Subject: Driverless sweeper for parks and squares

Dear colleagues,

Our city sanitation department wants a driverless street sweeper for parks, squares and paved paths. We cannot staff the early shifts. It must sweep, empty itself and report to our control room over the mobile network. We will tender for 100 a year and award on price, aiming at €30,000 each. Wear parts must be open-market sizes, and our mechanics should change the worn sweeping parts in half an hour with hand tools.

It sweeps leaves, grit, drinks cans and half-litre bottles, at least 6,000 m² an hour at 5 km/h, and carries 80 kg or 70 litres. It lays its own dust with at least 40 litres of water. It empties unaided into our 240-litre EN 840 bins: rim 1,070 mm high, 520 mm wide inside.

It must pass bollards 1,500 mm apart, stay under 2.4 m long and 1.5 m high, and turn round within a 4.5 m circle. Empty, it may weigh 600 kg, because of our paving. It meets long ramps of 8 %, short ones of 15 % and humps of 50 mm. Between sites it should reach 7 km/h.

A shift is eight hours on one charge, at an average draw of 1,100 W. Our depots have plug-in and wireless chargers for 51.2 V packs, and four hours between shifts. It works in rain and dust, to IP54.

Children and dogs will be about. It must stop by itself before it touches anyone ahead, from full speed, and have a stop button on each side. A glancing knock on a post must not break it.

The maker will be a local metal fabrication shop with two welders. Tooling for the whole machine may cost €60,000.

Regards,
Fleet Procurement, City Sanitation

## Design

**1. Loads from the route**

I size the drives at the brief's limits: 600 kg empty, 80 kg of litter and 50 kg of water, so 730 kg.

- 8 % ramp with 2 % rolling drag: 730 × 9.81 × 0.10 ≈ 716 N. On 190 mm wheels that is 136 N·m.
- 15 % ramp: about 231 N·m, for a short time.

A 1.5 kW transaxle with 32:1 gearing gives 138 N·m continuously and 372 N·m at peak. At 3,600 rpm it runs at 2.24 m/s, or 8 km/h. It has a differential and a spring-applied brake, and bolts up as one bought unit.

**2. Brushes pick up, air only holds the dust**

Suction alone needs a mouth that passes cans: 0.64 × 0.11 m at 20 m/s is 1.4 m³/s. At 2 kPa that is 2.8 kW, far above the 1,100 W average. So two 480 mm discs push litter inward, and a 300 × 640 mm roller throws it over its own top into a rear hopper. A small fan draws through a panel filter, and nozzles wet the dust.

- The discs' outer edges stand 1,344 mm apart: 1.344 × 5,000 = 6,720 m²/h.
- The roller's 800 W motor and 5:1 belt give about 12 N·m at 600 rpm.
- Each disc motor gives 6.5 N·m. With an estimated 38 N on the bristles, drag is 38 × 0.5 × 0.2 ≈ 4 N·m.
- The chamber's steel ends 70 mm above the road, for the humps. At the front it ends at 110 mm behind a deep rubber flap, so cans can push in.

**3. Two front wheels under the middle of the nose**

Front wheels at the corners would stand where the disc arms pivot. Steered to 35°, they would also need a 5.1 m circle. Twin wheels on one kingpin steer 60° either way. With a 1,050 mm wheelbase the rear axle's middle runs on a 606 mm radius, and the outer disc sweeps a 3.8 m circle.

Turning at standstill asks about 290 kg × 9.81 × 0.7 × 0.03 m = 60 N·m. A 300 W servo through 25:1 and a 4:1 spur pair gives about 80 N·m. The kingpin runs in two 30207 taper bearings. All four wheels are one stock article.

**4. Over the bin's rim: lift first, then tip**

A fixed hopper with its floor above the rim would top out near 1,590 mm, too high. A hopper swung about one high pivot at the tail moves its lip on a 230 mm radius, only 10 mm past the tail. So two 600 mm arms carry a cradle up and back, two links keep it level, and a gearmotor then tips the hopper by 135°. The lip ends about 1,090 mm high and 700 mm behind the tail. Cheeks narrow it to 400 mm for the 520 mm bin.

- **Lift:** about 125 kg × 9.81 × 0.6 m = 736 N·m. At a 91 mm lever, two actuators push 4.0 kN each and are rated 4.5 kN. Bending in their 16 mm stud pins is 4,040 × 15.2 / 398 = 154 MPa, in S355; at the actuators' 6 kN peak it is 229 MPa. Neither counts the notch at the stud's shoulder, which needs a radius and a fatigue sum before release.
- **Levelling links:** tipped, about 110 kg hangs 0.275 m behind the wrist. Over a 53.7 mm lever that is 2.8 kN a link, in compression. A 28 × 8 mm bar 600 mm long buckles at 6.9 kN.
- **Tip:** 80 kg at 0.24 m plus the hopper asks about 230 N·m. The self-locking worm gearmotor gives 300 N·m.
- **Waste door:** held out level, about 11 kg at 0.45 m asks 49 N·m. Its two actuators push 1 kN each at a lever of about 87 mm there, 174 N·m. Shut, the lever is only 22 mm, but the door then hangs almost under its hinge.

The hopper is 1.5 mm stainless sheet, because wet litter lies in it. A 60 mm square tube across its back carries the tipping torque to the idle side.

**5. Disc arms that give way**

A rigid arm would take a post's blow in its actuator. Instead, a centring torsion spring holds each arm to its swing lever with 16 N·m, and the arm folds 42° outward or 20° inward. A switch stops the machine when it yields. The lift actuator only pushes, so the head floats on the road.

**6. A welded frame and formed skins for 100 a year**

Injection moulds for the large panels would consume the tooling money. ABS sheet formed over bucks suits the volume and the price, so bonnet, roof and flanks are made that way, with a 4 mm skin. A 1.2 m bonnet grows about 3.7 mm more than the steel over 40 K. Its clips therefore sit on 3 mm rubber pads, and the seams are 4 mm.

The frame is box tube and laser-cut plate. Its two 50 × 30 × 3 mm rails are S355, since the raised hopper bends them most at the rear brace: an estimated 160 MPa, still to be tested. With two welders I allow for distortion: pivots are reamed or bored in line after welding, and shim packs take up width.

**7. Stopping before contact**

Two front safety scanners watch 1,900 mm ahead. At 2.24 m/s, 0.25 s of reaction uses 560 mm, braking at 3.06 m/s² uses 820 mm, and the bristles reach 240 mm ahead of the scanners: 1,620 mm in all. Down a 15 % ramp braking falls to 3.06 − 1.47 = 1.59 m/s² and the same stop takes 2,380 mm, too far. The controls must therefore hold the machine to 5 km/h downhill, where it needs 1,195 mm; transfers then take a little longer. Scanners, rubber edges, yield switches and both stop buttons go straight to a safety relay that drops the contactors, and the spring-applied brake falls in.

**8. Energy, leads and water**

A 51.2 V, 200 Ah pack holds 10.24 kWh, or 9.3 hours at 1,100 W. Socket and wireless receiver both charge at 70 A. Cables follow the frame, with slack loops at moving arms. The left hopper actuator's lead hangs free in a loop laid with bends of five diameters. The ribbed tank holds about 50 litres.

**Making**

- Frame: sawn tube, laser-cut and bent plate, MIG welded in a jig.
- Pins, studs, hubs and trunnions: turned from bar.
- Hopper: folded stainless sheet, TIG welded.
- Pods, camera cowl and antenna seats: printed PA12, which needs no tools.
- Disc motor covers: moulded ASA, a small mould that serves 200 a year.
- Tank: rotomoulded HDPE.
- Bought: drives, actuators, brushes, wheels, bearings, battery, sensors, filter.

**Assembly and service**

1. Weld the frame, finish its pivots, then fit transaxle, kingpin and wheels.
2. Hang the roller, then fit filter, fan, lift arms, cradle and hopper.
3. Fit battery, tank, controls and waste door.
4. Fit bonnet, disc arms, flanks, roof and side doors.

The roller brush leaves to the left, after the hatch with its length of sill, idler arm, roller door and hub. The filter drops out on four wing screws with the hopper raised; a steel prop must lock the lift arms up before anyone reaches in under them. The control shelf lifts off to free the battery.

**Check against the brief**

- Sweeping rate: met, 6,720 m²/h.
- Payload 80 kg: within the drives' ratings; the strength of frame and lift studs is still open. Volume: 88 litres gross, but only about 65 below the mouth flap's hinge and clear of its swing. So 70 litres are not shown: litter must heap up at the back, or the hopper must grow. What fits before the mouth flap is to be tested.
- Water: met, about 43 of the 50 litres lie above the tank's outlet.
- Bin: by geometry the lip clears the rim by 20 mm on level ground. Frame and tyres sag under the raised load, so this must be worked out, then tested.
- Bollards: met at 1,344 mm with the discs in their middle position; swung fully out they span 1,521 mm, so the controls must draw them in first. Length 2.1 m, height 1.34 m, turning circle 3.8 m: met.
- Mass: 460 to 510 kg by estimate; to be weighed.
- Ramps and 7 km/h: met by calculation with the brushes raised, except downhill, where the machine is held to 5 km/h. At 730 kg the long ramp leaves only 2 N·m in hand; at the estimated 640 kg laden it asks 119 of 138 N·m. Sweeping uphill, the roller at its rated torque drags with 80 N, 15 N·m more at the wheels. That drag must be measured, and a stronger transaxle fitted if it needs one. Humps: met with roller and discs raised, 70 mm under the steel; bristles and rubber hang lower and bend. With the roller down its belt case hangs 63 mm above the road, and 38 mm at the lowest end of its travel, so the controls must raise it before a hump.
- Eight hours: met by a new pack if the average draw holds; to be tested. Aged to 80 %, the pack lasts 7.4 h, so I must ask you to choose a bigger one or a date for its renewal. Charging: 200 / 70 = 2.9 h plus taper; to be tested.
- 51.2 V: met. IP54: to be tested.
- Cans and bottles: to be tested. The gap ahead of the roller is 24 mm, so a can must bend the bristles. If cans jam, the chute's front sheet must move forward.
- Stopping ahead: not met for a small dog or a lying child, as the front scanners look level about 395 mm above the road; a lower safety-rated field must be added. Not met down a 15 % ramp until the 5 km/h limit is in; otherwise to be tested, above all in the wet and down ramps. Stop buttons: met, one a side.
- Glancing knocks: to be tested. A blow in line with an arm does not fold it; there the scanners must act first.
- Mobile reporting: 5G router fitted; to be tested.
- Open-market wear parts: met for wheels and bearings; supply of brushes and belt to be confirmed. Half-hour brush change: to be tested.
- Price and tooling: not costed. Formed skins, cut plate and one wheel type serve them. Two welders for 100 a year, about two machines a week: their hours are still to be worked out.

Weak spots: with the full hopper tipped and the tank empty, an estimated 68 kg stays on the front wheels. A 10° slope would tip the machine back, so bins must stand on level ground, and a tilt switch must bar the hopper from lifting on anything steeper than 3°, where about 48 kg still rests on the front wheels. A disc both fully in and fully raised brushes the front tyre, so the controls must not combine the two.

I have not yet put the tilt switch, the arm prop, the downhill speed limit or the lower field ahead into the model below. All four hold up its release: no machine sweeps or empties among people without them.

design.py (build123d, millimetres) builds the pieces and their assembly, and ends with product, the parts list, where each made piece names the folder of its shop programs. Part 1 of 6:

FILE: design.py
"""Driverless self-dumping street sweeper. x runs from the nose to the tail; the robot's left is -y."""
import functools
from itertools import accumulate
from math import acos, atan2, copysign, cos, degrees, dist, pi, radians, sin, sqrt, tan

from build123d import *


SIDES = (-1, 1)

SKIN, SEAM, GLUE = 4, 4, 0.1
WAIST, FLANK, FLANK_LEAN = 460, 492, 1.2  # half widths of bonnet and scoop, and of the raised flank at the sill
ROOF_SEAM, EAVE, ROOF, TAIL, SPOILER, SPOILER_Z = 1264, 1016, 1158, 1856, 1932, 1052
# Inside of the bonnet: crown x, z, side edge x, z, fullness of the section
BONNET = [(105, 290, 308, 305, 2.8), (90, 394, 296, 400, 2.85), (74, 498, 286, 493, 2.9), (66, 598, 278, 583, 3.0),
          (101, 684, 293, 663, 3.0), (172, 765, 334, 738, 3.0), (241, 827, 380, 785, 3.05), (312, 884, 435, 819, 3.1),
          (480, 994, 573, 888, 3.2), (652, 1070, 723, 944, 3.4), (832, 1122, 879, 985, 3.7), (1050, 1149, 1070, 1011, 4.1),
          (1262, 1154, 1262, 1016, 4.4), (1400, 1154, 1400, 1016, 4.4)]
CHIN_Z = 372
CHIN = [(500, CHIN_Z), (320, CHIN_Z, 300), (0, CHIN_Z - 48, 1500), (-320, CHIN_Z, 300), (-500, CHIN_Z)]
SILL, SILL_KNEE, SILL_NOSE, SILL_END = 152, 820, 300, 1880
BEVEL, BEVEL_R = 52, 28  # draft and blend radius of the flank's relief
RELIEF = [(340, 60, 60), (1753, 60, 60), (2007, 207, 255), (2007, 509, 255), (1753, 670, 255), (1290, 438, 150), (745, 538, 84),
          (745, 670, 84), (1510, 1010, 47), (800, 1005, 1500), (268, 722, 260)]  # foot of the raised band, fender and brow
SCOOP = [(700, 380), (1932, 380), (1932, 540), (TAIL + 4, EAVE - 3), (1400, EAVE - 3), (1200, EAVE - 6), (700, 700)]
UNDER_SILL = [(200, 0), (2100, 0), (2100, SILL), (SILL_KNEE, SILL, 150), (SILL_NOSE, CHIN_Z), (200, CHIN_Z)]
FLANK_PLANE = Plane((0, -FLANK, SILL), (1, 0, 0), (0, -cos(radians(FLANK_LEAN)), sin(radians(FLANK_LEAN))))
DOOR_HEEL, DOOR_HEAD = (1785, 656), (1742, 972)
SIDE_DOOR = [(1062, 496, 12), (1288, 455, 130), (1688, 656, 260), (*DOOR_HEEL, 25), (*DOOR_HEAD, 20), (1466, 972, 40), (1062, 793, 15)]
HATCH = [(727, 176, 12), (876, 362, 15), (960, 362, 60), (1256, 286, 20), (1256, 120), (790, 120)]
HATCH_SCREWS, HATCH_LOCK, REFILL = [(795, 210), (1160, 188)], (992, 194), (1292, 190)
CREASE, CREASE_W, CREASE_H, FLANK_PLUG = [(545, 300), (690, 490, 40), (890, 442)], 24, 1.5, (1295, 250)
HANDLE, STOP_BUTTON, PANEL_HOLE = (1092, 620), (1250, 956), 22.5  # IEC 60947 22 mm panel hole
SONAR, SONARS = (22, 44), [(432 + 502 * k, 436) for k in range(4)]
LAMP_Y, LAMP_Z, LAMP_D = 279, 510, 76
WINDOW_Z, WINDOW = 498, 58
NOSE_SONARS = [(-146, 402, 0), (0, 402, 90), (146, 402, 0)]  # y, z, turn
CAMERA_X, CAMERA_Z, COWL_R, COWL_Z = 292, 907, 112, 848
COWL_BLEND = [(-8, 26), (-3, 13), (3, 5.5), (11, 1), (20, -1.5)]  # height over the bonnet, flare
SPEAKER_X, GRILLE_PITCH = 590, 14
POD, POD_TOP, POD_TURN, POD_L = (152, 420), 607, 120, 135
SCANNER, LEDGE_T = (148, 458), 2
LIDAR_X, POST_H = 1495, 94
ANTENNA, BEACON = (1608, 324), (1340, 178)
MOBILE_ANTENNA, MOBILE_ANTENNA_X = (110, 50, 14), 1335  # under the plastic roof, which radio passes
POST_T, POST_SCREW_PCD, LIDAR_PCD = 2.5, 226, 64
POST = [(12, POST_T / 2), (52, POST_T / 2, 5), (102, POST_H - POST_T / 2, 8), (121, POST_H - POST_T / 2)]  # middle of the spun cone, from its top
TAIL_SKIN = [(TAIL + 4, 1028), (1924, 560, 40), (1995, 480, 200), (1995, 236, 200), (1895, SILL + 2)]  # middle of the waste door's skin
TAIL_BARS, TAIL_SCREWS_Y, TAIL_LAMP, TAIL_EYE = (75, 290), (-330, 0, 330), (385, 372), 150  # along the skin from its top; y
LOW_BAR_Z, LAMP_LEAD_Y = 368, 310
DOOR_SEAL, DOOR_BULB, ROOF_SEAL, FLANK_SEAL, FLANK_SEAL_LIP = (22, 4), 8, (24, 3), (8, 5), (2.5, 7)  # rubber profiles: width, thickness
KEEPER_T = 3
LATCH_GRIP = SKIN + DOOR_SEAL[1] + KEEPER_T + 2 * GLUE

# ---- Frame
RAIL_IN, RAIL_OUT, RAIL_LOW, RAIL_TOP = 415, 445, 400, 450
RAIL_Y, RAIL_Z = (RAIL_IN + RAIL_OUT) / 2, (RAIL_LOW + RAIL_TOP) / 2
NOSE_BAR_X, DECK_BAR_X, BEARER_X, CHUTE_BAR_X = 305, 505, (633, 950), 1395
HOOP, HOOP_X, HOOP_TOP = 25, 1032, 1015
HOOP_Y, HOOP_Z = RAIL_OUT - HOOP / 2, HOOP_TOP - HOOP / 2
ROOF_BAR_X = (1450, 1696)
BRACE = ((1425, RAIL_TOP), (1751, 930))  # takes the push of the hopper's actuators back to the rail
SILL_Y, SILL_TUBE, SILL_HANGER_X, HANGER_T = 473, 30, (830, 1245, 1665, 1780), 6
SILL_GAP, WHEEL_GAP, SILL_LAP = (842, 1216), (1262, 1648), 12  # the sill comes out under each hatch and beside each rear wheel
SILL_CLIP_X, RAIL_CLIP_X, POST_CLIP_Z, KNEE_CLIP = (1360, 1715), 560, 900, 150
BONNET_CLIP_X, ROOF_CLIP_X, FLANK_CLIP_X = (1200,), (1330, 1640), (1560,)
CLIP_T, CLIPS = 2.5, {"sill": (14.6, 1.2), "knee": (13.4, 1.1), "rail": (51.3, 1.2), "post": (39.7, 0), "scoop": (23.4, 0), "eave": (22.7, 2.7), "nose": (51.8, 4)}  # reach, lean
CLIP_PAD, CLIP_PAD_Z = (60, 17, 3), 15  # rubber between clip and panel shears as the panel grows in the sun
SHELF_Z, SHELF_T, SHELF_Y, SHELF_X, SHELF_SPLIT = 725, 2.5, 342.5, (620, 1385), 1048
SHELF_TOP = SHELF_Z + SHELF_T
DECK_T, BUMPER_H, BUMPER_T, BUMPER_STAY_Y, LIDAR_PLATE_T = 5, 33, 4, 115, 5
CLINCH, RIVET_NUT = {5: 6.4, 6: 8.7}, {5: 7, 6: 9}  # holes for self-clinching and blind rivet nuts, by thread
SHIM = 2  # a pack of shim rings at each end of a weldment takes up what welding leaves of its width
E_CLIP = {10: (8, 16, 1), 16: (12, 23, 1.3)}  # DIN 6799, by pin: groove, outside, thickness
BUMPER = [(SILL_NOSE + 6, -486), (120, -486, 30), (120, -300, 400), (88, 0, 2000), (120, 300, 400), (120, 486, 30), (SILL_NOSE + 6, 486)]
EDGE_T = 16  # the rubber on the bumper is a safety edge
COIL_X, LIDAR_PLATE_Z = (1690, 1850), ROOF - SKIN - GLUE - LIDAR_PLATE_T

# ---- Running gear. 15 x 4.5-8 solid tyres; hubs have four M10 on a 100 circle
WHEEL_R, TYRE_W, WHEEL_PCD, RIM_BORE = 190, 114.3, 100, 72
FRONT_X, REAR_X, FRONT_Y, REAR_Y = 405, 1455, 110, 390  # y: the hubs' faces; all four wheels are alike and come off outward
MUDGUARD_T, MUDGUARD_Y, MUDGUARD_BEVEL = 2, 456, 110
WHEEL_BEARING, END_PLATE = (30, 62, 16), (10.5, 40, 4)  # 6206; bore, outside, width
TIGHT, OVERSIZE = 0.02, 0.04  # interference of the bearings' rings, which lie against shoulders, and of pressed bushes
HEAD_LOW, HEAD_TOP, TAPER_W = 330, 465, 18.25  # two 30207 taper roller bearings
MODULE, GEAR_TEETH, PINION_TEETH, BACKLASH = 2, 80, 20, 0.15
STEER_Y, STEER_TOP = MODULE * (GEAR_TEETH + PINION_TEETH) / 2, 516
BRIDGE_T, BRIDGE_HALF, BRIDGE_Y = 6, 88, (-96, 151)
AXLE_PAD_Z, AXLE_PAD_T, AXLE_BOLTS, AXLE_BOLT_Y = 258, 16, (-45, 45), 292

# ---- Disc brushes; an arm's x runs from its swing axis to its disc
SWING, SPLAY, SWING_RANGE = (435, 343), 18, (-15, 20)
YIELD = (-42, 20)  # a glancing blow folds the arm outward until its ring is level with the bumper, or inward by 100
SWITCH, SWITCH_GAP, SWITCH_Z = (8, 40), 1, 366  # the yield switch loses the peg once the ring has given way by 25, and stops the machine
LINK, LINK_DROP, LIFT_RANGE = 150, 5, (-14, 17)
LINK_PINS = [(35, 170), (35, 270)]
CHEEK_IN, CHEEK_T, BRACKET_TOP = 28.3, 4, 326
DISC_X, DISC_R, DISC_TILT, TUFTS = 288, 240, 4, 60
PLATE_Z, COVER_R, COVER_TOP, RING_R, RING_D = 116, 70, 270, 180, 12
LEVER, PEG, PEG_D, LEVER_T, SWING_STUD_D = 70, 44, 16, 15, 25
# The yield spring holds 16 N m either way and 28 at the outer stop; brush drag and a slope of 10 degrees ask 14
SPRING_R, SPRING_WIRE, SPRING_TURNS, SPRING_PITCH, SPRING_BEND, SPRING_LEG, SPRING_WIND = 29, 6.5, 6, 6.7, 10, 82, 57
RELIEF_D, RELIEF_WIRE, RELIEF_OUT = 26, 2.5, 18  # the relief spring pulls 72 N, which leaves 38 N of the head's 76 on the brush
DISC_SHOULDER = 26  # on the gearmotor's shaft

# ---- Roller
ROLLER, ROLLER_R, ROLLER_L, ROLLER_PIVOT, ROLLER_MOTOR = (1000, 150), 150, 640, (760, 220), (745, 312)
ROLLER_RANGE, ROLLER_EYE, ROLLER_ANCHOR = (-6, 8.5), (772, 365), (944, 365)
WALL_IN, WALL_OUT, ARM_IN, ARM_OUT = 325, 330, 336, 346
CHUTE_END = 1403
CHAMBER_LOW, FLAP_TOP = 70, 110  # the steel clears a 50 hump; at the front, cans and bottles push in under a deep rubber flap
FLAP_X, APRON_Z = 735, 150  # the flap hangs further from the bristles than it is long
CHUTE_ROOF = [(825, FLAP_TOP), (825, 285), (1330, 682), (CHUTE_END, 682)]
CHUTE_RAMP = [(1165, CHAMBER_LOW), (1165, 108), (CHUTE_END - 1, 502)]
SKIRT_Z, FLAP_Z, SKIRT_GAP, SKIRT_X, SKIRT_Y = CHAMBER_LOW + 14, FLAP_TOP + 14, 4, (-245, -150, -80, 80, 150), (-280, 0, 280)
SKIRT_SCREWS = [(ROLLER[0] + step, SKIRT_Z) for step in SKIRT_X]
BELT_Y, BELT_W, SMALL_PULLEY, BIG_PULLEY = 385, 15, 18 * 5 / pi, 90 * 5 / pi  # HTD 5M, 18 and 90 teeth
MOTOR_SHAFT, PULLEY_HUB = 12, -11  # the small pulley has its set screw in a hub beside the teeth
BELT_TAKE_UP, BELT_CASE_Y = 3, 407  # the motor slides each way to tension the belt

# ---- Hopper and waste door
LIFT, LIFT_ARM, LIFT_HANG, LIFT_EYE, LIFT_ANCHOR, RAM_Y = (1776, 975), 600, 255, 145, (CHUTE_BAR_X, 485), 370
LUG_GAP, LUG_T, LUG_PIN_PLAY = 32, 6, 1  # an actuator's foot and its pin float between two welded lugs
LEVEL, CRADLE_BAR_X, REST_T, REST_Y = (-70, -60), 1600, 5, 240  # LEVEL: from the arm's pivots to the levelling link's
HOPPER_X, HOPPER_FLOOR, HOPPER_LIP, HOPPER_TOP, HOPPER_Y, HOPPER_T, LID_SLOPE = (1412, 1850), 240, 500, 680, 275, 1.5, 10  # it holds 88 litres
HOPPER_TOE, HOPPER_KNEE, RAKE = 1545, 440, 15  # above its knee the back wall leans out over the bin
RIM_W, RIM_T, TORQUE_TUBE, TUBE_DOWN = 16, 2, 60, 85
SPOUT, CHEEK = 400, (110, 300)  # width of the lip, for a bin that is 520 wide inside; a cheek's reach along the rim and down the back wall
MOUTH_LAP, MOUTH_SWING, MOUTH_HINGE, CAM, CAM_DOWN, CAM_Y = 10, 90, (500, 15, 5), (28, 32, 30), 30, 225  # hinge: length, leaf, knuckle; cam: bore, outside, width
FILL_DOWN, FILL_DIP, FILL_SENSOR = 30, 30, (18, 45)  # the fill sensor stands down the slope of the chute's roof and looks in through the mouth
LIFT_ARM_Y, CARRIER_Y, GEARBOX_Y, GEARBOX_W, WRIST_Y = 298, 317, 325, 76, 344
TIP_SEAT, TIP_BUSH_L = 44, 12  # each trunnion runs in an ISO 3547 wrapped bush
TIP = (1838, 588)  # tipped, the lip ends 1090 high and 185 in over the 1070 rim of an EN 840 bin of 240 litres
RAISED, TIPPED = 110, 135  # tipped, the hopper's back slopes 45 degrees or more, which wet leaves need
GATE, GATE_RANGE, GATE_CRANK, GATE_ANCHOR = (1900, 1078), 143, (92, 188), (ROOF_BAR_X[0] + 16, 1102)
GATE_Y, BUFFER, BUFFER_L = RAIL_IN - SHIM - 7.2, (COIL_X[1] + 3, 174), 20

# ---- Linear actuators: closed length, stroke, pin, eye width, tube, motor, motor length
# Each keeps some stroke in hand at both ends; shut and open are taught on the finished machine
SMALL_RAM, GATE_RAM, LIFT_RAM = (150, 50, 10, 20, 30, 38, 52), (335, 200, 10, 20, 30, 38, 80), (484, 250, 16, 30, 50, 64, 130)
LEAD_LOOP, LEAD_LOOP_BEND = (245, 50, 120), 5  # slack loop of the left hopper actuator's lead: along, outside and above its tube; bend radius in diameters

# ---- Supply and controls
BATTERY, BATTERY_BOLT_Y = (565, 1005, 295, 695), 309  # x from, to, half width, top
TANK, TANK_X, TANK_WALL, TANK_RIB_Y, TANK_BOSS, STRAP_X = (320, 620, 280), 1217, 5, 95, 14, (1120, 1314)
TRAY_LIP, STRAP_PAD, STRAP_PAD_Y, STRAP_GAP = (570, 55), (30, 80, 10), 245, 7  # the tray's lips take the braking; the straps squeeze their foam pads by 3
BOX, BOX_AT, BOX_T, BOX_RIM = (380, 450, 116), (840, -105), 2, 18
FOAM, FOAM_GAP = 3, 2  # lid and hood bear on their clinch nuts, which leaves the foam squeezed by a third
CONTROL_BOARD, DRIVER_BOARD, BOARD_T, BOARD_EDGE, STANDOFF = (160, 100), (120, 80), 1.6, 5, 10
CONTROL_BOARD_AT, DRIVER_BOARD_AT = (-55, 10), [(-85, 130), (65, 130)]
CONTROL_PLUGS = {"supply": (-60, 40), "left arm": (-34, 40), "right arm": (2, 40), "safety": (46, 40), "level": (66, 22),
                 "computer": (-68, 0), "drivers": (-68, -18), "left sensors": (-52, -40), "right sensors": (-24, -40), "tail lamps": (-2, -40),
                 "beacon": (14, -40), "pump": (30, -40), "valve": (46, -40), "shaker": (62, -40)}
DRIVER_PLUGS = {"control": (0, -33), "lift": (-39, 31), "swing": (-13, 31), "roller": (13, 31), "door": (39, 31)}
# Bought units with two mounting ears: length, width, height, and where they stand
BOX_UNITS = {"Navigation computer": ((170, 130, 60), (-80, -140)), "5G router": ((100, 80, 30), (110, -160)),
             "Inertial and satellite unit": ((100, 60, 30), (110, -70)), "Ethernet switch": ((100, 70, 30), (110, 20))}
SHELF_UNITS = {"Roller driver": ((110, 80, 70), (695, 290)), "Steering driver": ((110, 70, 45), (840, 290)), "Converter": ((120, 70, 55), (700, 205)),
               "Contactor": ((50, 60, 70), (965, 290)), "Hopper contactor": ((50, 44, 45), (975, 205)), "Disc driver": ((110, 70, 40), (847, 205))}
RIGHT_UNITS = {"Traction controller": ((150, 90, 55), (1250, 520)), "Charging socket": ((80, 60, 70), (1349, 668)),
               "Main fuse": ((70, 36, 35), (1112, 665)), "Branch fuses": ((90, 70, 35), (1228, 657)), "Battery isolator": ((60, 60, 50), (1105, 560))}
LEFT_UNITS = {"Water valve": ((44, 40, 60), (1160, 480)), "Hopper driver": ((80, 56, 40), (1305, 645)), "Safety relay": ((90, 70, 45), (1118, 655))}
PUMP, PUMP_AT = (110, 60, 70), (1265, 548)
JUNCTION, JUNCTION_AT, ENCODER, COIL = (100, 50, 30), (350, 265), (36, 36, 26), (COIL_X[1] - COIL_X[0] - 16, 360, 30)


# ---- Sketches and features that many pieces use

def polar(r, angle, centre=(0, 0)):
    return (centre[0] + r * cos(radians(angle)), centre[1] + r * sin(radians(angle)))


def heading(a, b):
    return degrees(atan2(b[1] - a[1], b[0] - a[0]))


def path(points, closed=False):
    """Straights through (x, y) or (x, y, corner radius)."""
    spots, runs = [Vector(p[0], p[1]) for p in points], []
    for k, p in enumerate(spots):
        r = points[k][2] if len(points[k]) > 2 else 0
        if r:
            a, b = (spots[k - 1] - p).normalized(), (spots[(k + 1) % len(spots)] - p).normalized()
            half = acos(a.dot(b)) / 2
            runs.append([p + a * (r / tan(half)), p + (a + b).normalized() * (r / sin(half) - r), p + b * (r / tan(half))])
        else:
            runs.append([p])
    edges = []
    for k, run in enumerate(runs):
        if len(run) == 3:
            edges.append(Edge.make_three_point_arc(*run))
        ahead = runs[(k + 1) % len(runs)][0]
        if (closed or k < len(runs) - 1) and (ahead - run[-1]).length > 1e-6:
            edges.append(Edge.make_line(run[-1], ahead))
    return Wire(edges)


def outline(points, plane=Plane.XY):
    """A face inside path(points), looking along the plane's normal."""
    area = sum(a[0] * b[1] - a[1] * b[0] for a, b in zip(points, [*points[1:], points[0]]))
    return plane * Face(path(points if area > 0 else points[::-1], closed=True))


def shifted(points, by, closed=True):
    """The same corners moved to the right of their direction of travel; their radii stay concentric."""
    out = []
    for k, p in enumerate(points):
        before, after = heading(points[k - 1], p), heading(p, points[(k + 1) % len(points)])
        if not closed and k in (0, len(points) - 1):
            before = after = before if k else after
        turn = (after - before + 180) % 360 - 180
        r = max(p[2] + by * copysign(1, turn), 0) if len(p) > 2 and p[2] else 0
        out.append((*polar(by / cos(radians(turn / 2)), before + turn / 2 - 90, p), r))
    return out


def grown(points, by):
    area = sum(a[0] * b[1] - a[1] * b[0] for a, b in zip(points, [*points[1:], points[0]]))
    return shifted(points, copysign(1, area) * by)


def strip(points, t, plane=Plane.XY):
    """The section of a folded sheet about its middle line; bends have an inner radius of t unless one is given."""
    middle = [points[0], *[(p[0], p[1], p[2] if len(p) > 2 else 1.5 * t) for p in points[1:-1]], points[-1]]
    return outline(shifted(middle, t / 2, False) + shifted(middle, -t / 2, False)[::-1], plane)


def side(y=0):
    """The side view at y: sketch x, y are the product's x, z, and it extrudes toward -y."""
    return Plane.XZ.offset(-y)


def block(x0, x1, y0, y1, z0, z1, r=0, mode=Mode.ADD):
    extrude(outline([(x0, y0, r), (x1, y0, r), (x1, y1, r), (x0, y1, r)], Plane.XY.offset(z0)), z1 - z0, mode=mode)


def rounds(axis, d, start, end, places=((0, 0),), mode=Mode.ADD):
    """Cylinders along an axis; places are the other two coordinates, in the order x, y, z."""
    plane = {"x": Plane.YZ.offset(min(start, end)), "y": side(max(start, end)), "z": Plane.XY.offset(min(start, end))}[axis]
    extrude(Sketch([plane * Pos(*p) * Face(Wire.make_circle(d / 2)) for p in places]), abs(end - start), mode=mode)


def holes(axis, d, start, end, places=((0, 0),)):
    rounds(axis, d, start, end, places, Mode.SUBTRACT)


def clip_holes(axis, wall, places):
    """A screw's hole in the wall of a tube that lies there, and the way for its head through the opposite wall."""
    holes(axis, 6.6, 0, wall, places)
    holes(axis, 12, -wall, 0, places)


def half_section(points):
    """A turned profile (radius, z), to revolve about Z."""
    return outline(points, Plane.XZ)


def oblong(x, y, w, h, r):
    return [(x + i * w / 2, y + j * h / 2, r) for i, j in ((-1, -1), (1, -1), (1, 1), (-1, 1))]


def grid(xs, ys):
    return [(x, y) for x in xs for y in ys]


def circle_of(n, d, first=0, centre=(0, 0)):
    return [polar(d / 2, first + 360 * k / n, centre) for k in range(n)]


def hull(circles, plane=Plane.XY):
    """The face that a band round circles (x, y, r) encloses; they are listed anticlockwise."""
    pairs = list(zip(circles, [*circles[1:], circles[0]]))
    normals = [heading(a, b) - degrees(acos((a[2] - b[2]) / dist(a[:2], b[:2]))) for a, b in pairs]
    edges = []
    for k, (a, b) in enumerate(pairs):
        before, wrap = normals[k - 1], (normals[k] - normals[k - 1]) % 360
        edges.append(Edge.make_three_point_arc(*(polar(a[2], before + wrap * t, a) for t in (0, 0.5, 1))))
        edges.append(Edge.make_line(polar(a[2], normals[k], a), polar(b[2], normals[k], b)))
    return plane * Face(Wire(edges))


def slot(centre, d, travel, angle, plane):
    return hull([(*polar(s * travel / 2, angle, centre), d / 2) for s in SIDES], plane)


def box_tube(axis, a, b, wall, start, end):
    """Stock box tube about an axis; a and b lie along the other two, in the order x, y, z."""
    plane = {"x": Plane.YZ.offset(start), "y": side(end), "z": Plane.XY.offset(start)}[axis]
    outer, inner = (path(oblong(0, 0, a - 2 * w, b - 2 * w, 1.5 * wall - w), closed=True) for w in (0, wall))
    extrude(plane * Face(outer, [inner]), end - start)


def stepped(steps, bore=0, lead=0.5):
    """A turned piece from its steps (diameter, from z, to z), with a lead-in at both ends."""
    points = [(d / 2, z) for d, *ends in steps for z in ends]
    (r0, z0), (r1, z1) = points[0], points[-1]
    revolve(half_section([(bore / 2, z0), (r0 - lead, z0), (r0, z0 + lead), *points[1:-1], (r1, z1 - lead), (r1 - lead, z1), (bore / 2, z1)]), Axis.Z)


def keyway(width, floor, z0, z1, mode=Mode.SUBTRACT, height=20):
    """A round-ended seat for a DIN 6885 key, on the +x side of a shaft along z."""
    extrude(hull([(0, z0 + width / 2, width / 2), (0, z1 - width / 2, width / 2)], Plane.YZ.offset(floor)), height, mode=mode)


def end_thread(z, way=1):
    """M10 in the end of a shaft."""
    holes("z", 10, z - 22 * way, z)
    holes("z", 8.5, z - 27 * way, z)


def hexagon(across, z0, z1, mode=Mode.ADD):
    extrude(outline(circle_of(6, across / cos(pi / 6)), Plane.XY.offset(z0)), z1 - z0, mode=mode)


def aim(point, z, x=None):
    """A place with its z along a direction, and its x as near as can be to another."""
    z = Vector(z).normalized()
    x = Vector(x or ((0, 1, 0) if abs(z.X) > 0.7 else (1, 0, 0)))
    return Plane(point, x - z * x.dot(z), z).location


def at(xz, y):
    return (xz[0], y, xz[1])


# ---- Shell

def arch(row, out=0):
    """A section of bonnet or roof from one side edge over the crown to the other, out beyond the inside."""
    crown, edge, n = Vector(row[0], 0, row[1]), Vector(row[2], 0, row[3]), row[4]
    high, up, half = (crown - edge).length, (crown - edge).normalized(), WAIST - SKIN

    def point(angle):
        c, s = cos(radians(angle)), sin(radians(angle))
        r = (abs(c) ** n + abs(s) ** n) ** (-1 / n)
        return edge + Vector(0, (half - 0.045 * high * r * s) * r * c, 0) + up * (high * r * s)

    angles = [0, 12, 24, 34, 42, 50, 58, 68, 79]
    angles += [90] + [180 - a for a in angles[::-1]]
    ways = [(point(a + 0.01) - point(a - 0.01)).normalized() for a in angles]
    square = Vector(0, 1, 0).cross(up)
    steps = [0, 35, 70, 105, 145, 205, 285, 375, 465]
    steps += [550] + [1100 - s for s in steps[::-1]]
    points = [point(a) + w.cross(square) * out for a, w in zip(angles, ways)]
    pace = (points[1] - points[0]).length / steps[1]
    return Edge.make_spline(points, [ways[0] * pace, ways[-1] * pace], parameters=steps, scale=False)


@functools.cache
def bonnet_face():
    """The inside of the bonnet, lofted through even sections on curves through its rows."""
    run = [0, *accumulate(dist(a[2:4], b[2:4]) for a, b in zip(BONNET, BONNET[1:]))]
    crown = Edge.make_spline([(r[0], r[1], r[4]) for r in BONNET], parameters=run).geom_adaptor()
    edge = Edge.make_spline([(r[2], r[3], 0) for r in BONNET], parameters=run).geom_adaptor()
    spots = [(Vector(crown.Value(run[-1] * k / 30)), Vector(edge.Value(run[-1] * k / 30))) for k in range(31)]
    return Shell.make_loft([Wire([arch((c.X, c.Y, e.X, e.Y, c.Z))]) for c, e in spots]).faces()[0]


@functools.cache
def bonnet_skin(thick):
    return Solid.thicken(bonnet_face(), copysign(thick, bonnet_face().normal_at().Z))


def on_bonnet(start, way):
    """Where a line meets the inside of the bonnet, and the outward normal there."""
    point, normal = min(bonnet_face().find_intersection_points(Axis(start, way)), key=lambda hit: (hit[0] - Vector(start)).length)
    return point, normal * copysign(1, bonnet_face().normal_at().Z)


def sonar_outline(x, y, turn=0, more=0):
    w, h = (size + 2 * more for size in SONAR)
    return [(*polar(way * (h - w) / 2, 90 + turn, (x, y)), w / 2) for way in SIDES]


def grille():
    """The loudspeaker's place, and the holes in front of it."""
    spots = [(GRILLE_PITCH * (i + j / 2), GRILLE_PITCH * j * sqrt(3) / 2) for i, j in grid(range(-3, 4), range(-3, 4)) if abs(i + j) < 4]
    return aim(*on_bonnet((SPEAKER_X, 0, 1200), (0, 0, -1))), spots


def pod_place(s):
    return Pos(POD[0], s * POD[1], POD_TOP) * Rot(0, 0, s * POD_TURN)


def lead_holes():
    """Where the leads of the pods and of the front camera pass the bonnet."""
    return [aim(*on_bonnet((pod_place(s) * Pos(0, 0, -17)).position, (*polar(1, s * POD_TURN), 0))) for s in SIDES] + [aim(*on_bonnet((0, 0, CAMERA_Z), (1, 0, 0)))]


def bonnet_holes():
    speaker, spots = grille()
    return [(d, place * Pos(0, 0, SKIN)) for d, place in [*((5, speaker * Pos(*spot)) for spot in spots), *zip((12, 12, 20), lead_holes())]]


def make_bonnet():
    with BuildPart() as p:
        add(bonnet_skin(SKIN))
        split(bisect_by=Plane.YZ.offset(ROOF_SEAM - SEAM / 2), keep=Keep.BOTTOM)
        extrude(outline([*CHIN, (-500, 0), (500, 0)], Plane.YZ), 400, mode=Mode.SUBTRACT)
        holes("x", LAMP_D, 0, 200, grid((-LAMP_Y, LAMP_Y), [LAMP_Z]))
        windows = [outline(oblong(0, WINDOW_Z, WINDOW, WINDOW, 7), Plane.YZ), *(hull(sonar_outline(*s), Plane.YZ) for s in NOSE_SONARS)]
        extrude(Sketch(windows), 200, mode=Mode.SUBTRACT)
        add([mouth * Pos(0, 0, -7) * Solid.make_cylinder(d / 2, 9) for d, mouth in bonnet_holes()], mode=Mode.SUBTRACT)
    return p.part


def outside_bonnet(solid):
    """What stands proud of the bonnet, with room for the glue."""
    return max(solid.cut(bonnet_skin(SKIN + GLUE)).solids(), key=lambda s: (s.center() - Vector(900, 0, 400)).length)


def make_camera_cowl():
    point, normal = on_bonnet((0, 0, CAMERA_Z), (1, 0, 0))
    rings = []
    for height, flare in COWL_BLEND:
        centre = Plane(point, z_dir=normal).offset(SKIN + height).intersect(Axis((0, 0, COWL_Z), (1, 0, 0)))
        rings.append(aim(centre, normal, (-1, 0, 0)) * Face(Wire([Edge.make_ellipse((COWL_R + flare / 2) / abs(normal.X), COWL_R + flare)])))
    with BuildPart() as blank:
        rounds("x", 2 * COWL_R, CAMERA_X, CAMERA_X + 160, [(0, COWL_Z)])
        fillet(blank.edges().sort_by(Axis.X)[0], 5)
        loft(rings)
        split(bisect_by=Plane.YZ.offset(CAMERA_X), keep=Keep.TOP)
        holes("x", 2 * COWL_R - 10, CAMERA_X + 4, CAMERA_X + 160, [(0, COWL_Z)])
        holes("x", 26.3, CAMERA_X, CAMERA_X + 4, [(0, CAMERA_Z)])
    with BuildPart() as p:
        add(outside_bonnet(blank.part))
    return p.part


def make_pod(s):
    with BuildPart() as blank:
        extrude(outline([(-30, 0), (POD_L, 0, 5), (POD_L, -44, 5), (55, -44, 30), (5, -30, 30), (-30, -30)], side(27)), 54)
        block(-60, POD_L - 1, -26, 26, -50, 5, 14, Mode.INTERSECT)
        holes("z", 36.3, -50, -6, [(POD_L - 42, 0)])
        holes("x", 14, -30, POD_L - 42, [(0, -17)])
    with BuildPart() as p:
        add(outside_bonnet(pod_place(s) * blank.part))
    return p.part


@functools.cache
def roof_body(out, start=ROOF_SEAM + SEAM / 2):
    with BuildPart() as p:
        top = arch((start, ROOF - SKIN, start, EAVE, BONNET[-1][4]), out)
        foot = [top @ k + Vector(0, copysign(1.8, (top @ k).Y), -40) for k in (0, 1)]
        extrude(Face(Wire([top, *Wire.make_polygon([top @ 1, foot[1], foot[0], top @ 0], close=False).edges()])), 900, dir=(1, 0, 0))
        split(bisect_by=Plane((SPOILER - SKIN + out, 0, 1050), z_dir=(cos(radians(5)), 0, sin(radians(5)))), keep=Keep.BOTTOM)
        back = p.faces().sort_by(Axis.X)[-1]
        fillet(back.edges().sort_by(Axis.Z)[1:], 10 + out)
    return p.part


def on_roof(x, y):
    return max(hit[0].Z for hit in roof_body(SKIN).find_intersection_points(Axis((x, y, 1300), (0, 0, -1))))


def roof_holes():
    leads = [(LIDAR_X, 0), *((ANTENNA[0], s * ANTENNA[1]) for s in SIDES)]
    return [(20, *spot) for spot in leads] + [(PANEL_HOLE, *BEACON)] + [(5.5, *spot) for spot in circle_of(4, POST_SCREW_PCD, 45, (LIDAR_X, 0))]


def make_roof():
    with BuildPart() as p:
        add(roof_body(SKIN))
        add(roof_body(0), mode=Mode.SUBTRACT)
        block(1200, 2000, -500, 500, 900, EAVE + 1, mode=Mode.SUBTRACT)
        block(TAIL, 2000, -500, 500, 900, SPOILER_Z, mode=Mode.SUBTRACT)
        for d, *centre in roof_holes():
            holes("z", d, 1100, 1200, [centre])
    return p.part


def make_lidar_post():
    with BuildPart() as p:
        revolve(strip(POST, POST_T, Plane.XZ), Axis.Z)
        holes("z", 5.5, 0, POST_H, circle_of(4, POST_SCREW_PCD, 45) + circle_of(4, LIDAR_PCD))
    return p.part


def make_post_backing_ring():
    """Stands on the frame, so that the roof's skin doesn't carry the lidar."""
    with BuildPart() as p:
        block(-92, 92, -92, 92, 0, LIDAR_PLATE_T, 12)
        holes("z", 90, 0, LIDAR_PLATE_T)
        holes("z", 5, 0, LIDAR_PLATE_T, circle_of(4, POST_SCREW_PCD, 45))
    return p.part


def make_antenna_seat():
    """Levels the antenna on the roof's shoulder."""
    with BuildPart() as p:
        rounds("z", 44, -10, 7)
        add(Pos(-ANTENNA[0], -ANTENNA[1], GLUE - on_roof(*ANTENNA)) * roof_body(SKIN), mode=Mode.SUBTRACT)
        holes("z", 16.3, -10, 7)
    return p.part


def make_antenna_wedge():
    """Levels the antenna's nut under the roof."""
    with BuildPart() as p:
        rounds("z", 44, -12, 0)
        add(Pos(-ANTENNA[0], -ANTENNA[1], -GLUE - on_roof(*ANTENNA)) * roof_body(0), mode=Mode.INTERSECT)
        holes("z", 16.3, -12, 0)
    return p.part


@functools.cache
def flank_body(out):
    """The left flank as a solid: a flat floor with the raised band, fender and brow on it."""
    base = -(WAIST - SKIN + out)
    with BuildPart() as p:
        extrude(outline(grown(RELIEF, (out - SKIN) * tan(radians(45 - BEVEL / 2))), side(base)), FLANK - WAIST + 2.5)
        draft([f for f in p.faces() if abs(f.normal_at().Y) < 0.5], side(base), BEVEL)
        split(bisect_by=FLANK_PLANE.offset(out - SKIN), keep=Keep.BOTTOM)
        fillet(p.faces().filter_by(FLANK_PLANE).sort_by(SortBy.AREA)[-1].edges(), BEVEL_R - SKIN + out)
        extrude(outline(oblong(1150, 540, 1950, 1160, 0), side(base + 20)), 20)
        fillet([f for f in p.faces() if f.inner_wires()][0].inner_wires()[0].edges(), BEVEL_R - out)
        line = [(x, z - SILL, *r) for x, z, *r in CREASE]
        crest = [polar(30, heading(*line[:2]), line[0]), line[1], polar(30, heading(*line[:0:-1]), line[2])]
        loft([strip(line, CREASE_W, FLANK_PLANE.offset(out - SKIN)), strip(crest, 2, FLANK_PLANE.offset(out - SKIN + CREASE_H))], ruled=True)
    return p.part


def flank_edge():
    with BuildSketch() as edge:
        add([outline(grown(RELIEF, 3)), outline(SCOOP)])
        add(outline(UNDER_SILL), mode=Mode.SUBTRACT)
        add(outline(HATCH), mode=Mode.SUBTRACT)
        fillet(edge.vertices().sort_by_distance(SCOOP[2])[0], 8)
    return edge.face()


def on_flank(s, x, z, out=0):
    """A place on the raised flank, with its z outward."""
    normal = Vector(0, s * cos(radians(FLANK_LEAN)), sin(radians(FLANK_LEAN)))
    return aim(Vector(x, s * (FLANK - (z - SILL) * tan(radians(FLANK_LEAN))), z) + normal * out, normal)


@functools.cache
def make_left_flank():
    with BuildPart() as p:
        add(flank_body(SKIN))
        add(flank_body(0), mode=Mode.SUBTRACT)
        extrude(side(-400) * flank_edge(), 200, dir=(0, -1, 0), mode=Mode.INTERSECT)
        extrude(Sketch([outline(SIDE_DOOR, side(-400)), *(hull(sonar_outline(*s), side(-400)) for s in SONARS)]), 200, mode=Mode.SUBTRACT)
        holes("y", PANEL_HOLE, -600, -400, [STOP_BUTTON, REFILL])
        holes("y", 12, -600, -400, [FLANK_PLUG])
    return p.part


def make_right_flank():
    with BuildPart() as p:
        mirror(make_left_flank(), Plane.XZ)
    return p.part


def make_side_door():
    with BuildPart() as p:
        extrude(outline(grown(SIDE_DOOR, -SEAM), side(SKIN / 2)), SKIN)
        holes("y", 19.3, -SKIN, SKIN, [HANDLE])
    return p.part


def make_door_seal():
    """A tadpole profile: its tail is bonded behind the flank's opening, and the door shuts on its bulb."""
    wide, thick = DOOR_SEAL
    bulb = [(x, z, max(r, 2 * DOOR_BULB)) for x, z, r in grown(SIDE_DOOR, -wide / 2)]
    with BuildPart() as p:
        extrude(outline(grown(SIDE_DOOR, wide / 2), side(thick / 2)), thick)
        extrude(outline(bulb, side(thick / 2)), thick, mode=Mode.SUBTRACT)
        line = side() * path(bulb, closed=True)
        sweep(Plane(line @ 0, z_dir=line % 0) * Face(Wire.make_circle(DOOR_BULB / 2)), line)
        for s in SIDES:  # the hinge holds the bulb flat
            extrude(strip([polar(30, heading(a, b), a) for a, b in ((DOOR_HEEL, DOOR_HEAD), (DOOR_HEAD, DOOR_HEEL))], 2 * wide, side(s * thick / 2)), thick, dir=(0, s, 0), mode=Mode.SUBTRACT)
    return p.part


def make_roof_seal():
    """A T profile: its web is squeezed between bonnet and roof, and its foot laps under both."""
    wide, thick = ROOF_SEAL
    with BuildPart() as p:
        for width, top in ((wide, -GLUE), (1.2 * SEAM, SKIN - 1)):
            start = ROOF_SEAM - width / 2
            low, high = (arch((start, ROOF - SKIN, start, EAVE, BONNET[-1][4]), out) for out in (-thick if top < 0 else -1, top))
            extrude(Face(Wire([low, Edge.make_line(low @ 1, high @ 1), high, Edge.make_line(high @ 0, low @ 0)])), width, dir=(1, 0, 0))
        split(bisect_by=Plane.XY.offset(EAVE + 2), keep=Keep.TOP)
    return p.part


def make_flank_seal(s):
    """A profile on the flank's edge: bonnet and roof squeeze its foot, and its lip stands up behind them."""
    with BuildPart() as p:
        for y, (wide, high) in ((WAIST, FLANK_SEAL), (WAIST - SKIN, FLANK_SEAL_LIP)):
            toe, *_, peak, brow, nose = grown(RELIEF, 3 + high / 2)
            foot = polar((CHIN_Z - toe[1]) / sin(radians(heading(toe, nose))), heading(toe, nose), toe)
            extrude(strip([foot, nose, brow, (*peak[:2], 0), (TAIL, peak[1])], high, side(s * y)), wide, dir=(0, -s, 0))
    return p.part


def make_door_stop():
    """Backs the seal where the latch's cam bears."""
    with BuildPart() as p:
        extrude(outline(oblong(0, 0, DOOR_SEAL[0] / 2, 80, 4), side(KEEPER_T / 2)), KEEPER_T)
    return p.part


def make_latch_cam():
    with BuildPart() as p:
        block(-44, 12, -9, 9, 0, 4, 4)
        block(-3.6, 3.6, -3.6, 3.6, 0, 4, mode=Mode.SUBTRACT)
    return p.part


def make_hatch():
    with BuildPart() as p:
        extrude(outline(grown(HATCH, -SEAM), side(SKIN / 2)), SKIN)
        extrude(outline(UNDER_SILL, side(SKIN)), 2 * SKIN, mode=Mode.SUBTRACT)
        holes("y", 6.6, -SKIN, SKIN, [*HATCH_SCREWS, HATCH_LOCK])
    return p.part


def make_hatch_frame():
    """Stands on the loose length of sill and carries the hatch; its top tucks behind the flank."""
    foot, front, back = SILL - 1.7, SILL_GAP[0] + 6, SILL_GAP[1] - 6
    with BuildPart() as p:
        extrude(outline([(front, foot), (back, foot), (back, 304, 10), (960, 372, 60), (898, 372, 20), (772, 212, 8), (786, 190, 8), (front, 180, 10)], side(3)), 6)
        extrude(outline([(825, 215, 8), (back - 24, 215, 10), (back - 24, 286, 10), (958, 348, 40), (910, 348, 10), (815, 228, 6)], side(3)), 6, mode=Mode.SUBTRACT)
        holes("y", 6, -3, 3, [*HATCH_SCREWS, HATCH_LOCK])
    return p.part


def make_clip(reach, lean):
    """Bonded inside a panel through a rubber pad, and screwed to the frame."""
    with BuildPart() as p:
        flange = [(reach - CLIP_PAD[2] - CLIP_T / 2 + (CLIP_PAD_Z - z) * tan(radians(lean)), z) for z in (CLIP_T / 2, 24)]
        extrude(strip([(-12, CLIP_T / 2), *flange], CLIP_T, side(30)), 60)
        holes("z", CLINCH[6], 0, CLIP_T)
    return p.part


def on_tail(down, y, out=0):
    """A place on the flat of the waste door, with its z outward and its x down the skin."""
    way = heading(*TAIL_SKIN[:2])
    return aim(at(polar(SKIN / 2 + out, way + 90, polar(down, way, TAIL_SKIN[0])), y), at(polar(1, way + 90), 0), at(polar(1, way), 0))


def door_bars(ys, out=0):
    """Places on the waste door's skin over each of its three bars."""
    low = [aim((TAIL_SKIN[2][0] + SKIN / 2 + out, y, LOW_BAR_Z), AFT, DOWN) for y in ys]
    return [on_tail(down, y, out) for down, y in grid(TAIL_BARS, ys)] + low


def make_waste_door():
    """Cut flat and bent hot over a form; bonded to its ribs and screwed to its bars."""
    drills = [(6.6, seat) for seat in door_bars(TAIL_SCREWS_Y)] + [(26.3, on_tail(TAIL_EYE, 0))]
    drills += [(d, on_tail(TAIL_LAMP[0] + step, s * y)) for s in SIDES for d, step, y in ((5.5, -35, TAIL_LAMP[1]), (12, 0, LAMP_LEAD_Y), (5.5, 35, TAIL_LAMP[1]))]
    with BuildPart() as p:
        extrude(strip(TAIL_SKIN, SKIN, side(WAIST - SKIN - SEAM)), 2 * (WAIST - SKIN - SEAM))
        add([seat * Pos(0, 0, -5) * Solid.make_cylinder(d / 2, 6) for d, seat in drills], mode=Mode.SUBTRACT)
    return p.part


GATE_EYE = polar(*GATE_CRANK, GATE)


def make_door_rib():
    """A gooseneck round the roof's lip, the rib down the door, and a toe that shuts on a buffer."""
    skin, (x, z) = shifted(TAIL_SKIN, SKIN / 2 + GLUE, closed=False), BUFFER
    with BuildPart() as p:
        extrude(outline(skin + shifted(TAIL_SKIN, 30, closed=False)[::-1], side(3)), 6)
        neck = [GATE, (*polar(68, 150, GATE), 16), (*polar(86, 195, GATE), 40), (TAIL - 12, 1018, 30), (TAIL - 8, 988)]
        extrude(strip(neck, 22, side(3)), 6)
        extrude(outline(oblong(x + BUFFER_L + 13, z + 1, 26, 26, 3), side(3)), 6)
        rounds("y", 28, -3, 3, [GATE])
        rounds("y", 36, -3, 3, [GATE_EYE])
        holes("y", 12, -3, 3, [GATE])
        holes("y", 20.2, -3, 3, [GATE_EYE])
    return p.part


def make_door_bar():
    with BuildPart() as p:
        box_tube("y", HOOP, HOOP, 2.5, -GATE_Y, GATE_Y)
        holes("z", RIVET_NUT[6], 0, HOOP, grid([0], TAIL_SCREWS_Y))
    return p.part


REAR_SCANNER = (COIL_X[1] + 46, 0, 138)


def make_scanner_tab():
    """Hangs the rear scanner under the waste door, where it sees astern with the door shut or open."""
    front = COIL_X[1] + HOOP / 2 - REAR_SCANNER[0]
    with BuildPart() as p:
        extrude(outline([(front, -32), (32, -32, 20), (32, 32, 20), (front, 32)]), 3)
        holes("z", 4.5, 0, 3, circle_of(2, 40, 45))
    return p.part


def bumper_band(line, thick, short):
    """Follows the chin round the nose, and ends square to the nose sills."""
    extrude(strip(line, thick, Plane.XY.offset(250)), 150)
    top = [(y, z - 3, *r) for y, z, *r in CHIN]
    band = [(-520, CHIN_Z - 3), *top[-2:0:-1], (520, CHIN_Z - 3)]
    extrude(outline(band + [(y, z - BUMPER_H, *r) for y, z, *r in band[::-1]], Plane.YZ), 400, mode=Mode.INTERSECT)
    end = polar(-SILL_RISE - 4 - short, -SILL_SLOPE, SILL_MITRE)
    split(bisect_by=Plane(at(end, 0), z_dir=at(polar(1, -SILL_SLOPE), 0)), keep=Keep.BOTTOM)


def make_bumper():
    with BuildPart() as p:
        bumper_band(BUMPER, BUMPER_T, 0)
    return p.part


def make_bumper_edge():
    with BuildPart() as p:
        bumper_band(shifted(BUMPER, -(BUMPER_T + EDGE_T) / 2 - GLUE, closed=False), EDGE_T, 2)
    return p.part


def make_bumper_shelf():
    (end, out, _), (front, _, r) = shifted(BUMPER, BUMPER_T / 2 + 0.2, closed=False)[:-3:-1]
    with BuildPart() as p:
        extrude(outline([(front, 345), (end + 18, 345), (end + 18, 450), (end - 22, 450), (end - 22, out), (front, out, r)], Plane.XY.offset(-1.5)), 3)
        holes("z", 4.5, -2, 2, circle_of(2, 40, 45, SCANNER))
        holes("z", 10, -2, 2, [SCANNER])
    return p.part


def make_corner_ledge():
    """The white shelf between the bonnet and the bumper's corner."""
    (end, out, _), (front, _, r) = shifted(BUMPER, -BUMPER_T / 2, closed=False)[:-3:-1]
    with BuildPart() as p:
        extrude(outline([(front, 355), (front + 40, 355), (end - 24, 440), (end - 24, out), (front, out, r)], Plane.XY.offset(-LEDGE_T / 2)), LEDGE_T)
        holes("z", 4.5, -2, 2, circle_of(2, 40, 45, SCANNER))
        holes("z", 10, -2, 2, [SCANNER])
    return p.part


def make_bumper_stay():
    with BuildPart() as p:
        extrude(outline([(105, 316), (135, 316, 30), (NOSE_BAR_X - 15, RAIL_LOW + 3), (NOSE_BAR_X - 15, RAIL_TOP - 3), (118, 338, 20), (105, 338)], side(3)), 6)
    return p.part


# ---- Frame: S235 tube and plate on two S355 rails, MIG welded in a jig

def make_rail():
    with BuildPart() as p:
        box_tube("x", 30, 50, 3, NOSE_BAR_X + 15, LIFT[0] + 25)
        clip_holes("z", 25, [(RAIL_CLIP_X, 0)])
    return p.part


NOSE_CLIP_Y = 403


def make_nose_bar():
    with BuildPart() as p:
        box_tube("y", 30, 50, 3, -RAIL_OUT, RAIL_OUT)
        clip_holes("x", -15, [(s * NOSE_CLIP_Y, 0) for s in SIDES])
    return p.part


def make_cross_bar():
    with BuildPart() as p:
        box_tube("y", 30, 50, 3, -RAIL_IN, RAIL_IN)
    return p.part


def make_battery_bearer():
    with BuildPart() as p:
        add(make_cross_bar())
        holes("z", RIVET_NUT[6], 0, 25, [(0, s * BATTERY_BOLT_Y) for s in SIDES])
    return p.part


PIN_SCREW = 20  # from a pivot pin to the screw that keeps it


def make_pivot_post(low, high):
    """An upright that carries a pivot pin at z = 0; its outer wall is at +y. Each pair is reamed in line once the frame is welded."""
    with BuildPart() as p:
        box_tube("z", 50, 30, 3, low, high)
        holes("y", 20, -15, 15)
        holes("y", RIVET_NUT[6], 0, 15, [(0, PIN_SCREW)])
    return p.part


def make_hoop_tube(axis, length):
    with BuildPart() as p:
        box_tube(axis, HOOP, HOOP, 2, *((0, length) if axis == "z" else (-length / 2, length / 2)))
    return p.part


def make_front_post():
    with BuildPart() as p:
        box_tube("z", HOOP, HOOP, 2, RAIL_TOP, HOOP_TOP - HOOP)
        clip_holes("x", -HOOP, [(0, POST_CLIP_Z)])
    return p.part


def make_top_rail():
    with BuildPart() as p:
        box_tube("x", HOOP, HOOP, 2, HOOP_X - HOOP / 2, LIFT[0] - 25)
        clip_holes("z", HOOP, grid(BONNET_CLIP_X + ROOF_CLIP_X, [0]))
        clip_holes("z", -HOOP, grid(FLANK_CLIP_X, [0]))
    return p.part


def make_rear_brace():
    with BuildPart() as p:
        box_tube("x", HOOP, HOOP, 2, -30, dist(*BRACE) + 30)
        split(bisect_by=Plane((0, 0, 0), z_dir=at(polar(1, 90 - heading(*BRACE)), 0)), keep=Keep.TOP)
        split(bisect_by=Plane((dist(*BRACE), 0, 0), z_dir=at(polar(1, -heading(*BRACE)), 0)), keep=Keep.BOTTOM)
    return p.part


SHELF_SCREW_X = (660, 900)


def make_shelf_rail():
    with BuildPart() as p:
        box_tube("x", HOOP, HOOP, 2.5, *SHELF_X)
        holes("z", RIVET_NUT[6], 0, HOOP, grid(SHELF_SCREW_X + STRAP_X, [0]))
    return p.part


SILL_SLOPE = heading((SILL_NOSE, SILL), (SILL_KNEE, CHIN_Z))
SILL_RISE = round(dist((SILL_NOSE, SILL), (SILL_KNEE, CHIN_Z)))
SILL_MITRE = (SILL_KNEE - 4, SILL - 2 - SILL_TUBE / 2)


def make_sill():
    with BuildPart() as p:
        box_tube("x", SILL_TUBE, SILL_TUBE, 2, WHEEL_GAP[1], SILL_END + 20)
        split(bisect_by=Plane((SILL_END, 0, 0), z_dir=(1, 0, -1)), keep=Keep.BOTTOM)
        clip_holes("z", SILL_TUBE, [(SILL_CLIP_X[1], 0)])
        holes("z", RIVET_NUT[6], -SILL_TUBE, 0, [(WHEEL_GAP[1] + SILL_LAP, 0)])
    return p.part

def make_middle_sill():
    with BuildPart() as p:
        box_tube("x", SILL_TUBE, SILL_TUBE, 2, SILL_GAP[1], WHEEL_GAP[0])
        holes("z", RIVET_NUT[6], -SILL_TUBE, 0, [(SILL_GAP[1] + SILL_LAP, 0), (WHEEL_GAP[0] - SILL_LAP, 0)])
    return p.part


def make_wheel_sill():
    with BuildPart() as p:
        box_tube("x", SILL_TUBE, SILL_TUBE, 2, WHEEL_GAP[0] + 1, WHEEL_GAP[1] - 1)
        clip_holes("z", SILL_TUBE, [(SILL_CLIP_X[0], 0)])
    return p.part


def make_knee_sill():
    with BuildPart() as p:
        box_tube("x", SILL_TUBE, SILL_TUBE, 2, SILL_MITRE[0] - 20, SILL_GAP[0])
        split(bisect_by=Plane((SILL_MITRE[0], 0, 0), z_dir=at(polar(1, -SILL_SLOPE / 2), 0)), keep=Keep.TOP)
        holes("z", RIVET_NUT[6], -SILL_TUBE, 0, [(SILL_GAP[0] - SILL_LAP, 0)])
    return p.part


def make_hatch_sill():
    with BuildPart() as p:
        box_tube("x", SILL_TUBE, SILL_TUBE, 2, SILL_GAP[0] + 1, SILL_GAP[1] - 1)
    return p.part


def make_sill_tab():
    with BuildPart() as p:
        block(-10, SILL_LAP + 36, -12, 12, -6, 0, 4)
        holes("z", 6.6, -6, 0)
    return p.part


def make_nose_sill():
    with BuildPart() as p:
        box_tube("x", SILL_TUBE, SILL_TUBE, 2, -SILL_RISE - 4, 20)
        split(bisect_by=Plane((0, 0, 0), z_dir=at(polar(1, SILL_SLOPE / 2), 0)), keep=Keep.BOTTOM)
        clip_holes("z", SILL_TUBE, [(-KNEE_CLIP, 0)])
    return p.part


def make_coil_bar():
    with BuildPart() as p:
        box_tube("y", HOOP, HOOP, 2.5, SILL_TUBE / 2 - SILL_Y, SILL_Y - SILL_TUBE / 2)
        holes("z", RIVET_NUT[5], -HOOP, 0)
    return p.part


def make_axle_seat():
    with BuildPart() as p:
        extrude(outline([(0, 0), (60, 0), (60, 6), (6, 6), (6, 60), (0, 60)], Plane.YZ.offset(-60)), 120)
        holes("z", 11, 0, 6, grid(AXLE_BOLTS, [WALL_IN - AXLE_BOLT_Y]))
    return p.part


def make_sill_hanger():
    with BuildPart() as p:
        extrude(outline([(RAIL_IN, RAIL_LOW), (SILL_Y - 16, SILL - 2), (SILL_Y + 7, SILL - 2), (RAIL_OUT + 8, RAIL_LOW)], Plane.YZ.offset(-HANGER_T / 2)), HANGER_T)
    return p.part


def make_mudguard():
    """Arches over a rear tyre from one sill hanger to the next."""
    front, back = (x - s * (HANGER_T + MUDGUARD_T) / 2 for x, s in zip(SILL_HANGER_X[1:], SIDES))
    top, wide = RAIL_LOW - MUDGUARD_T / 2, MUDGUARD_Y - WALL_OUT
    line = [(front, SILL), (front, top - MUDGUARD_BEVEL), (front + MUDGUARD_BEVEL, top), (back - MUDGUARD_BEVEL, top), (back, top - MUDGUARD_BEVEL), (back, SILL)]
    with BuildPart() as p:
        extrude(strip(line, MUDGUARD_T, side(wide / 2)), wide)
    return p.part


def ears(size, centre=(0, 0), turn=0):
    return circle_of(2, size[0] + 16, turn, centre)


BRIDGE_FEET, DECK_PORTS = grid((-65, 65), (BRIDGE_Y[0] - 26, BRIDGE_Y[1] + 26)), grid([40], (-245, 245))


def make_deck():
    size, (x, y) = JUNCTION, JUNCTION_AT
    with BuildPart() as p:
        block(NOSE_BAR_X - 6 - FRONT_X, DECK_BAR_X + 6 - FRONT_X, -392, 392, 0, DECK_T, 6)
        holes("z", 88.3, 0, DECK_T)
        holes("z", 45.3, 0, DECK_T, [(SWING[0] - FRONT_X, s * SWING[1]) for s in SIDES])
        holes("z", 60, 0, DECK_T, DECK_PORTS)
        holes("z", RIVET_NUT[6], 0, DECK_T, BRIDGE_FEET)
        holes("z", 5, 0, DECK_T, [e for s in SIDES for e in ears(size, (x - FRONT_X, s * y), 90)])
    return p.part


SHELF_NUTS = [e for unit in SHELF_UNITS.values() for e in ears(*unit)] + [(x + BOX_AT[0], y + BOX_AT[1]) for unit in BOX_UNITS.values() for x, y in ears(*unit)]


def make_shelf():
    """Lifts off with the controls on it, which frees the battery."""
    with BuildPart() as p:
        block(SHELF_X[0], SHELF_SPLIT - 1, -SHELF_Y - HOOP / 2, SHELF_Y + HOOP / 2, 0, SHELF_T, 8)
        holes("z", 6.6, 0, SHELF_T, grid(SHELF_SCREW_X, (-SHELF_Y, SHELF_Y)))
        holes("z", CLINCH[5], 0, SHELF_T, SHELF_NUTS)
    return p.part


def make_tank_tray():
    (wide, high), half = TRAY_LIP, TANK[0] / 2
    front, back = (TANK_X + s * (half + 0.5 + SHELF_T / 2) for s in SIDES)
    with BuildPart() as p:
        extrude(strip([(front, high), (front, SHELF_T / 2), (back, SHELF_T / 2), (back, high)], SHELF_T, side(wide / 2)), wide)
        block(TANK_X - half + 6, TANK_X + half - 6, -SHELF_Y - HOOP / 2, SHELF_Y + HOOP / 2, 0, SHELF_T, 8)
        holes("z", 6.6, 0, SHELF_T, grid(STRAP_X, (-SHELF_Y, SHELF_Y)))
        holes("z", 140, 0, SHELF_T, grid([TANK_X], (-190, 0, 190)))
    return p.part


def make_lug(height, foot, hole, thick=LUG_T):
    """Stands on z = 0 with its hole at that height."""
    with BuildPart() as p:
        extrude(outline([(-foot / 2, 0), (foot / 2, 0), *((s * (hole / 2 + 9), height + hole / 2 + 9, 12) for s in (1, -1))], side(thick / 2)), thick)
        holes("y", hole, -thick, thick, [(0, height)])
    return p.part


LEVEL_PIVOT = (LIFT[0] + LEVEL[0], LIFT[1] + LEVEL[1])


def make_link_plate():
    """Shares the levelling link's push between two roof bars."""
    (x, z), front, top = LEVEL_PIVOT, ROOF_BAR_X[0] - HOOP / 2, HOOP_TOP - HOOP
    with BuildPart() as p:
        extrude(outline([(front, top), (front, top - 22, 8), (x + 22, z - 32, 20), (x + 22, z + 20, 30), (ROOF_BAR_X[1] + HOOP / 2, top)], side(3)), 6)
        holes("y", 20.2, -3, 3, [LEVEL_PIVOT])
    return p.part
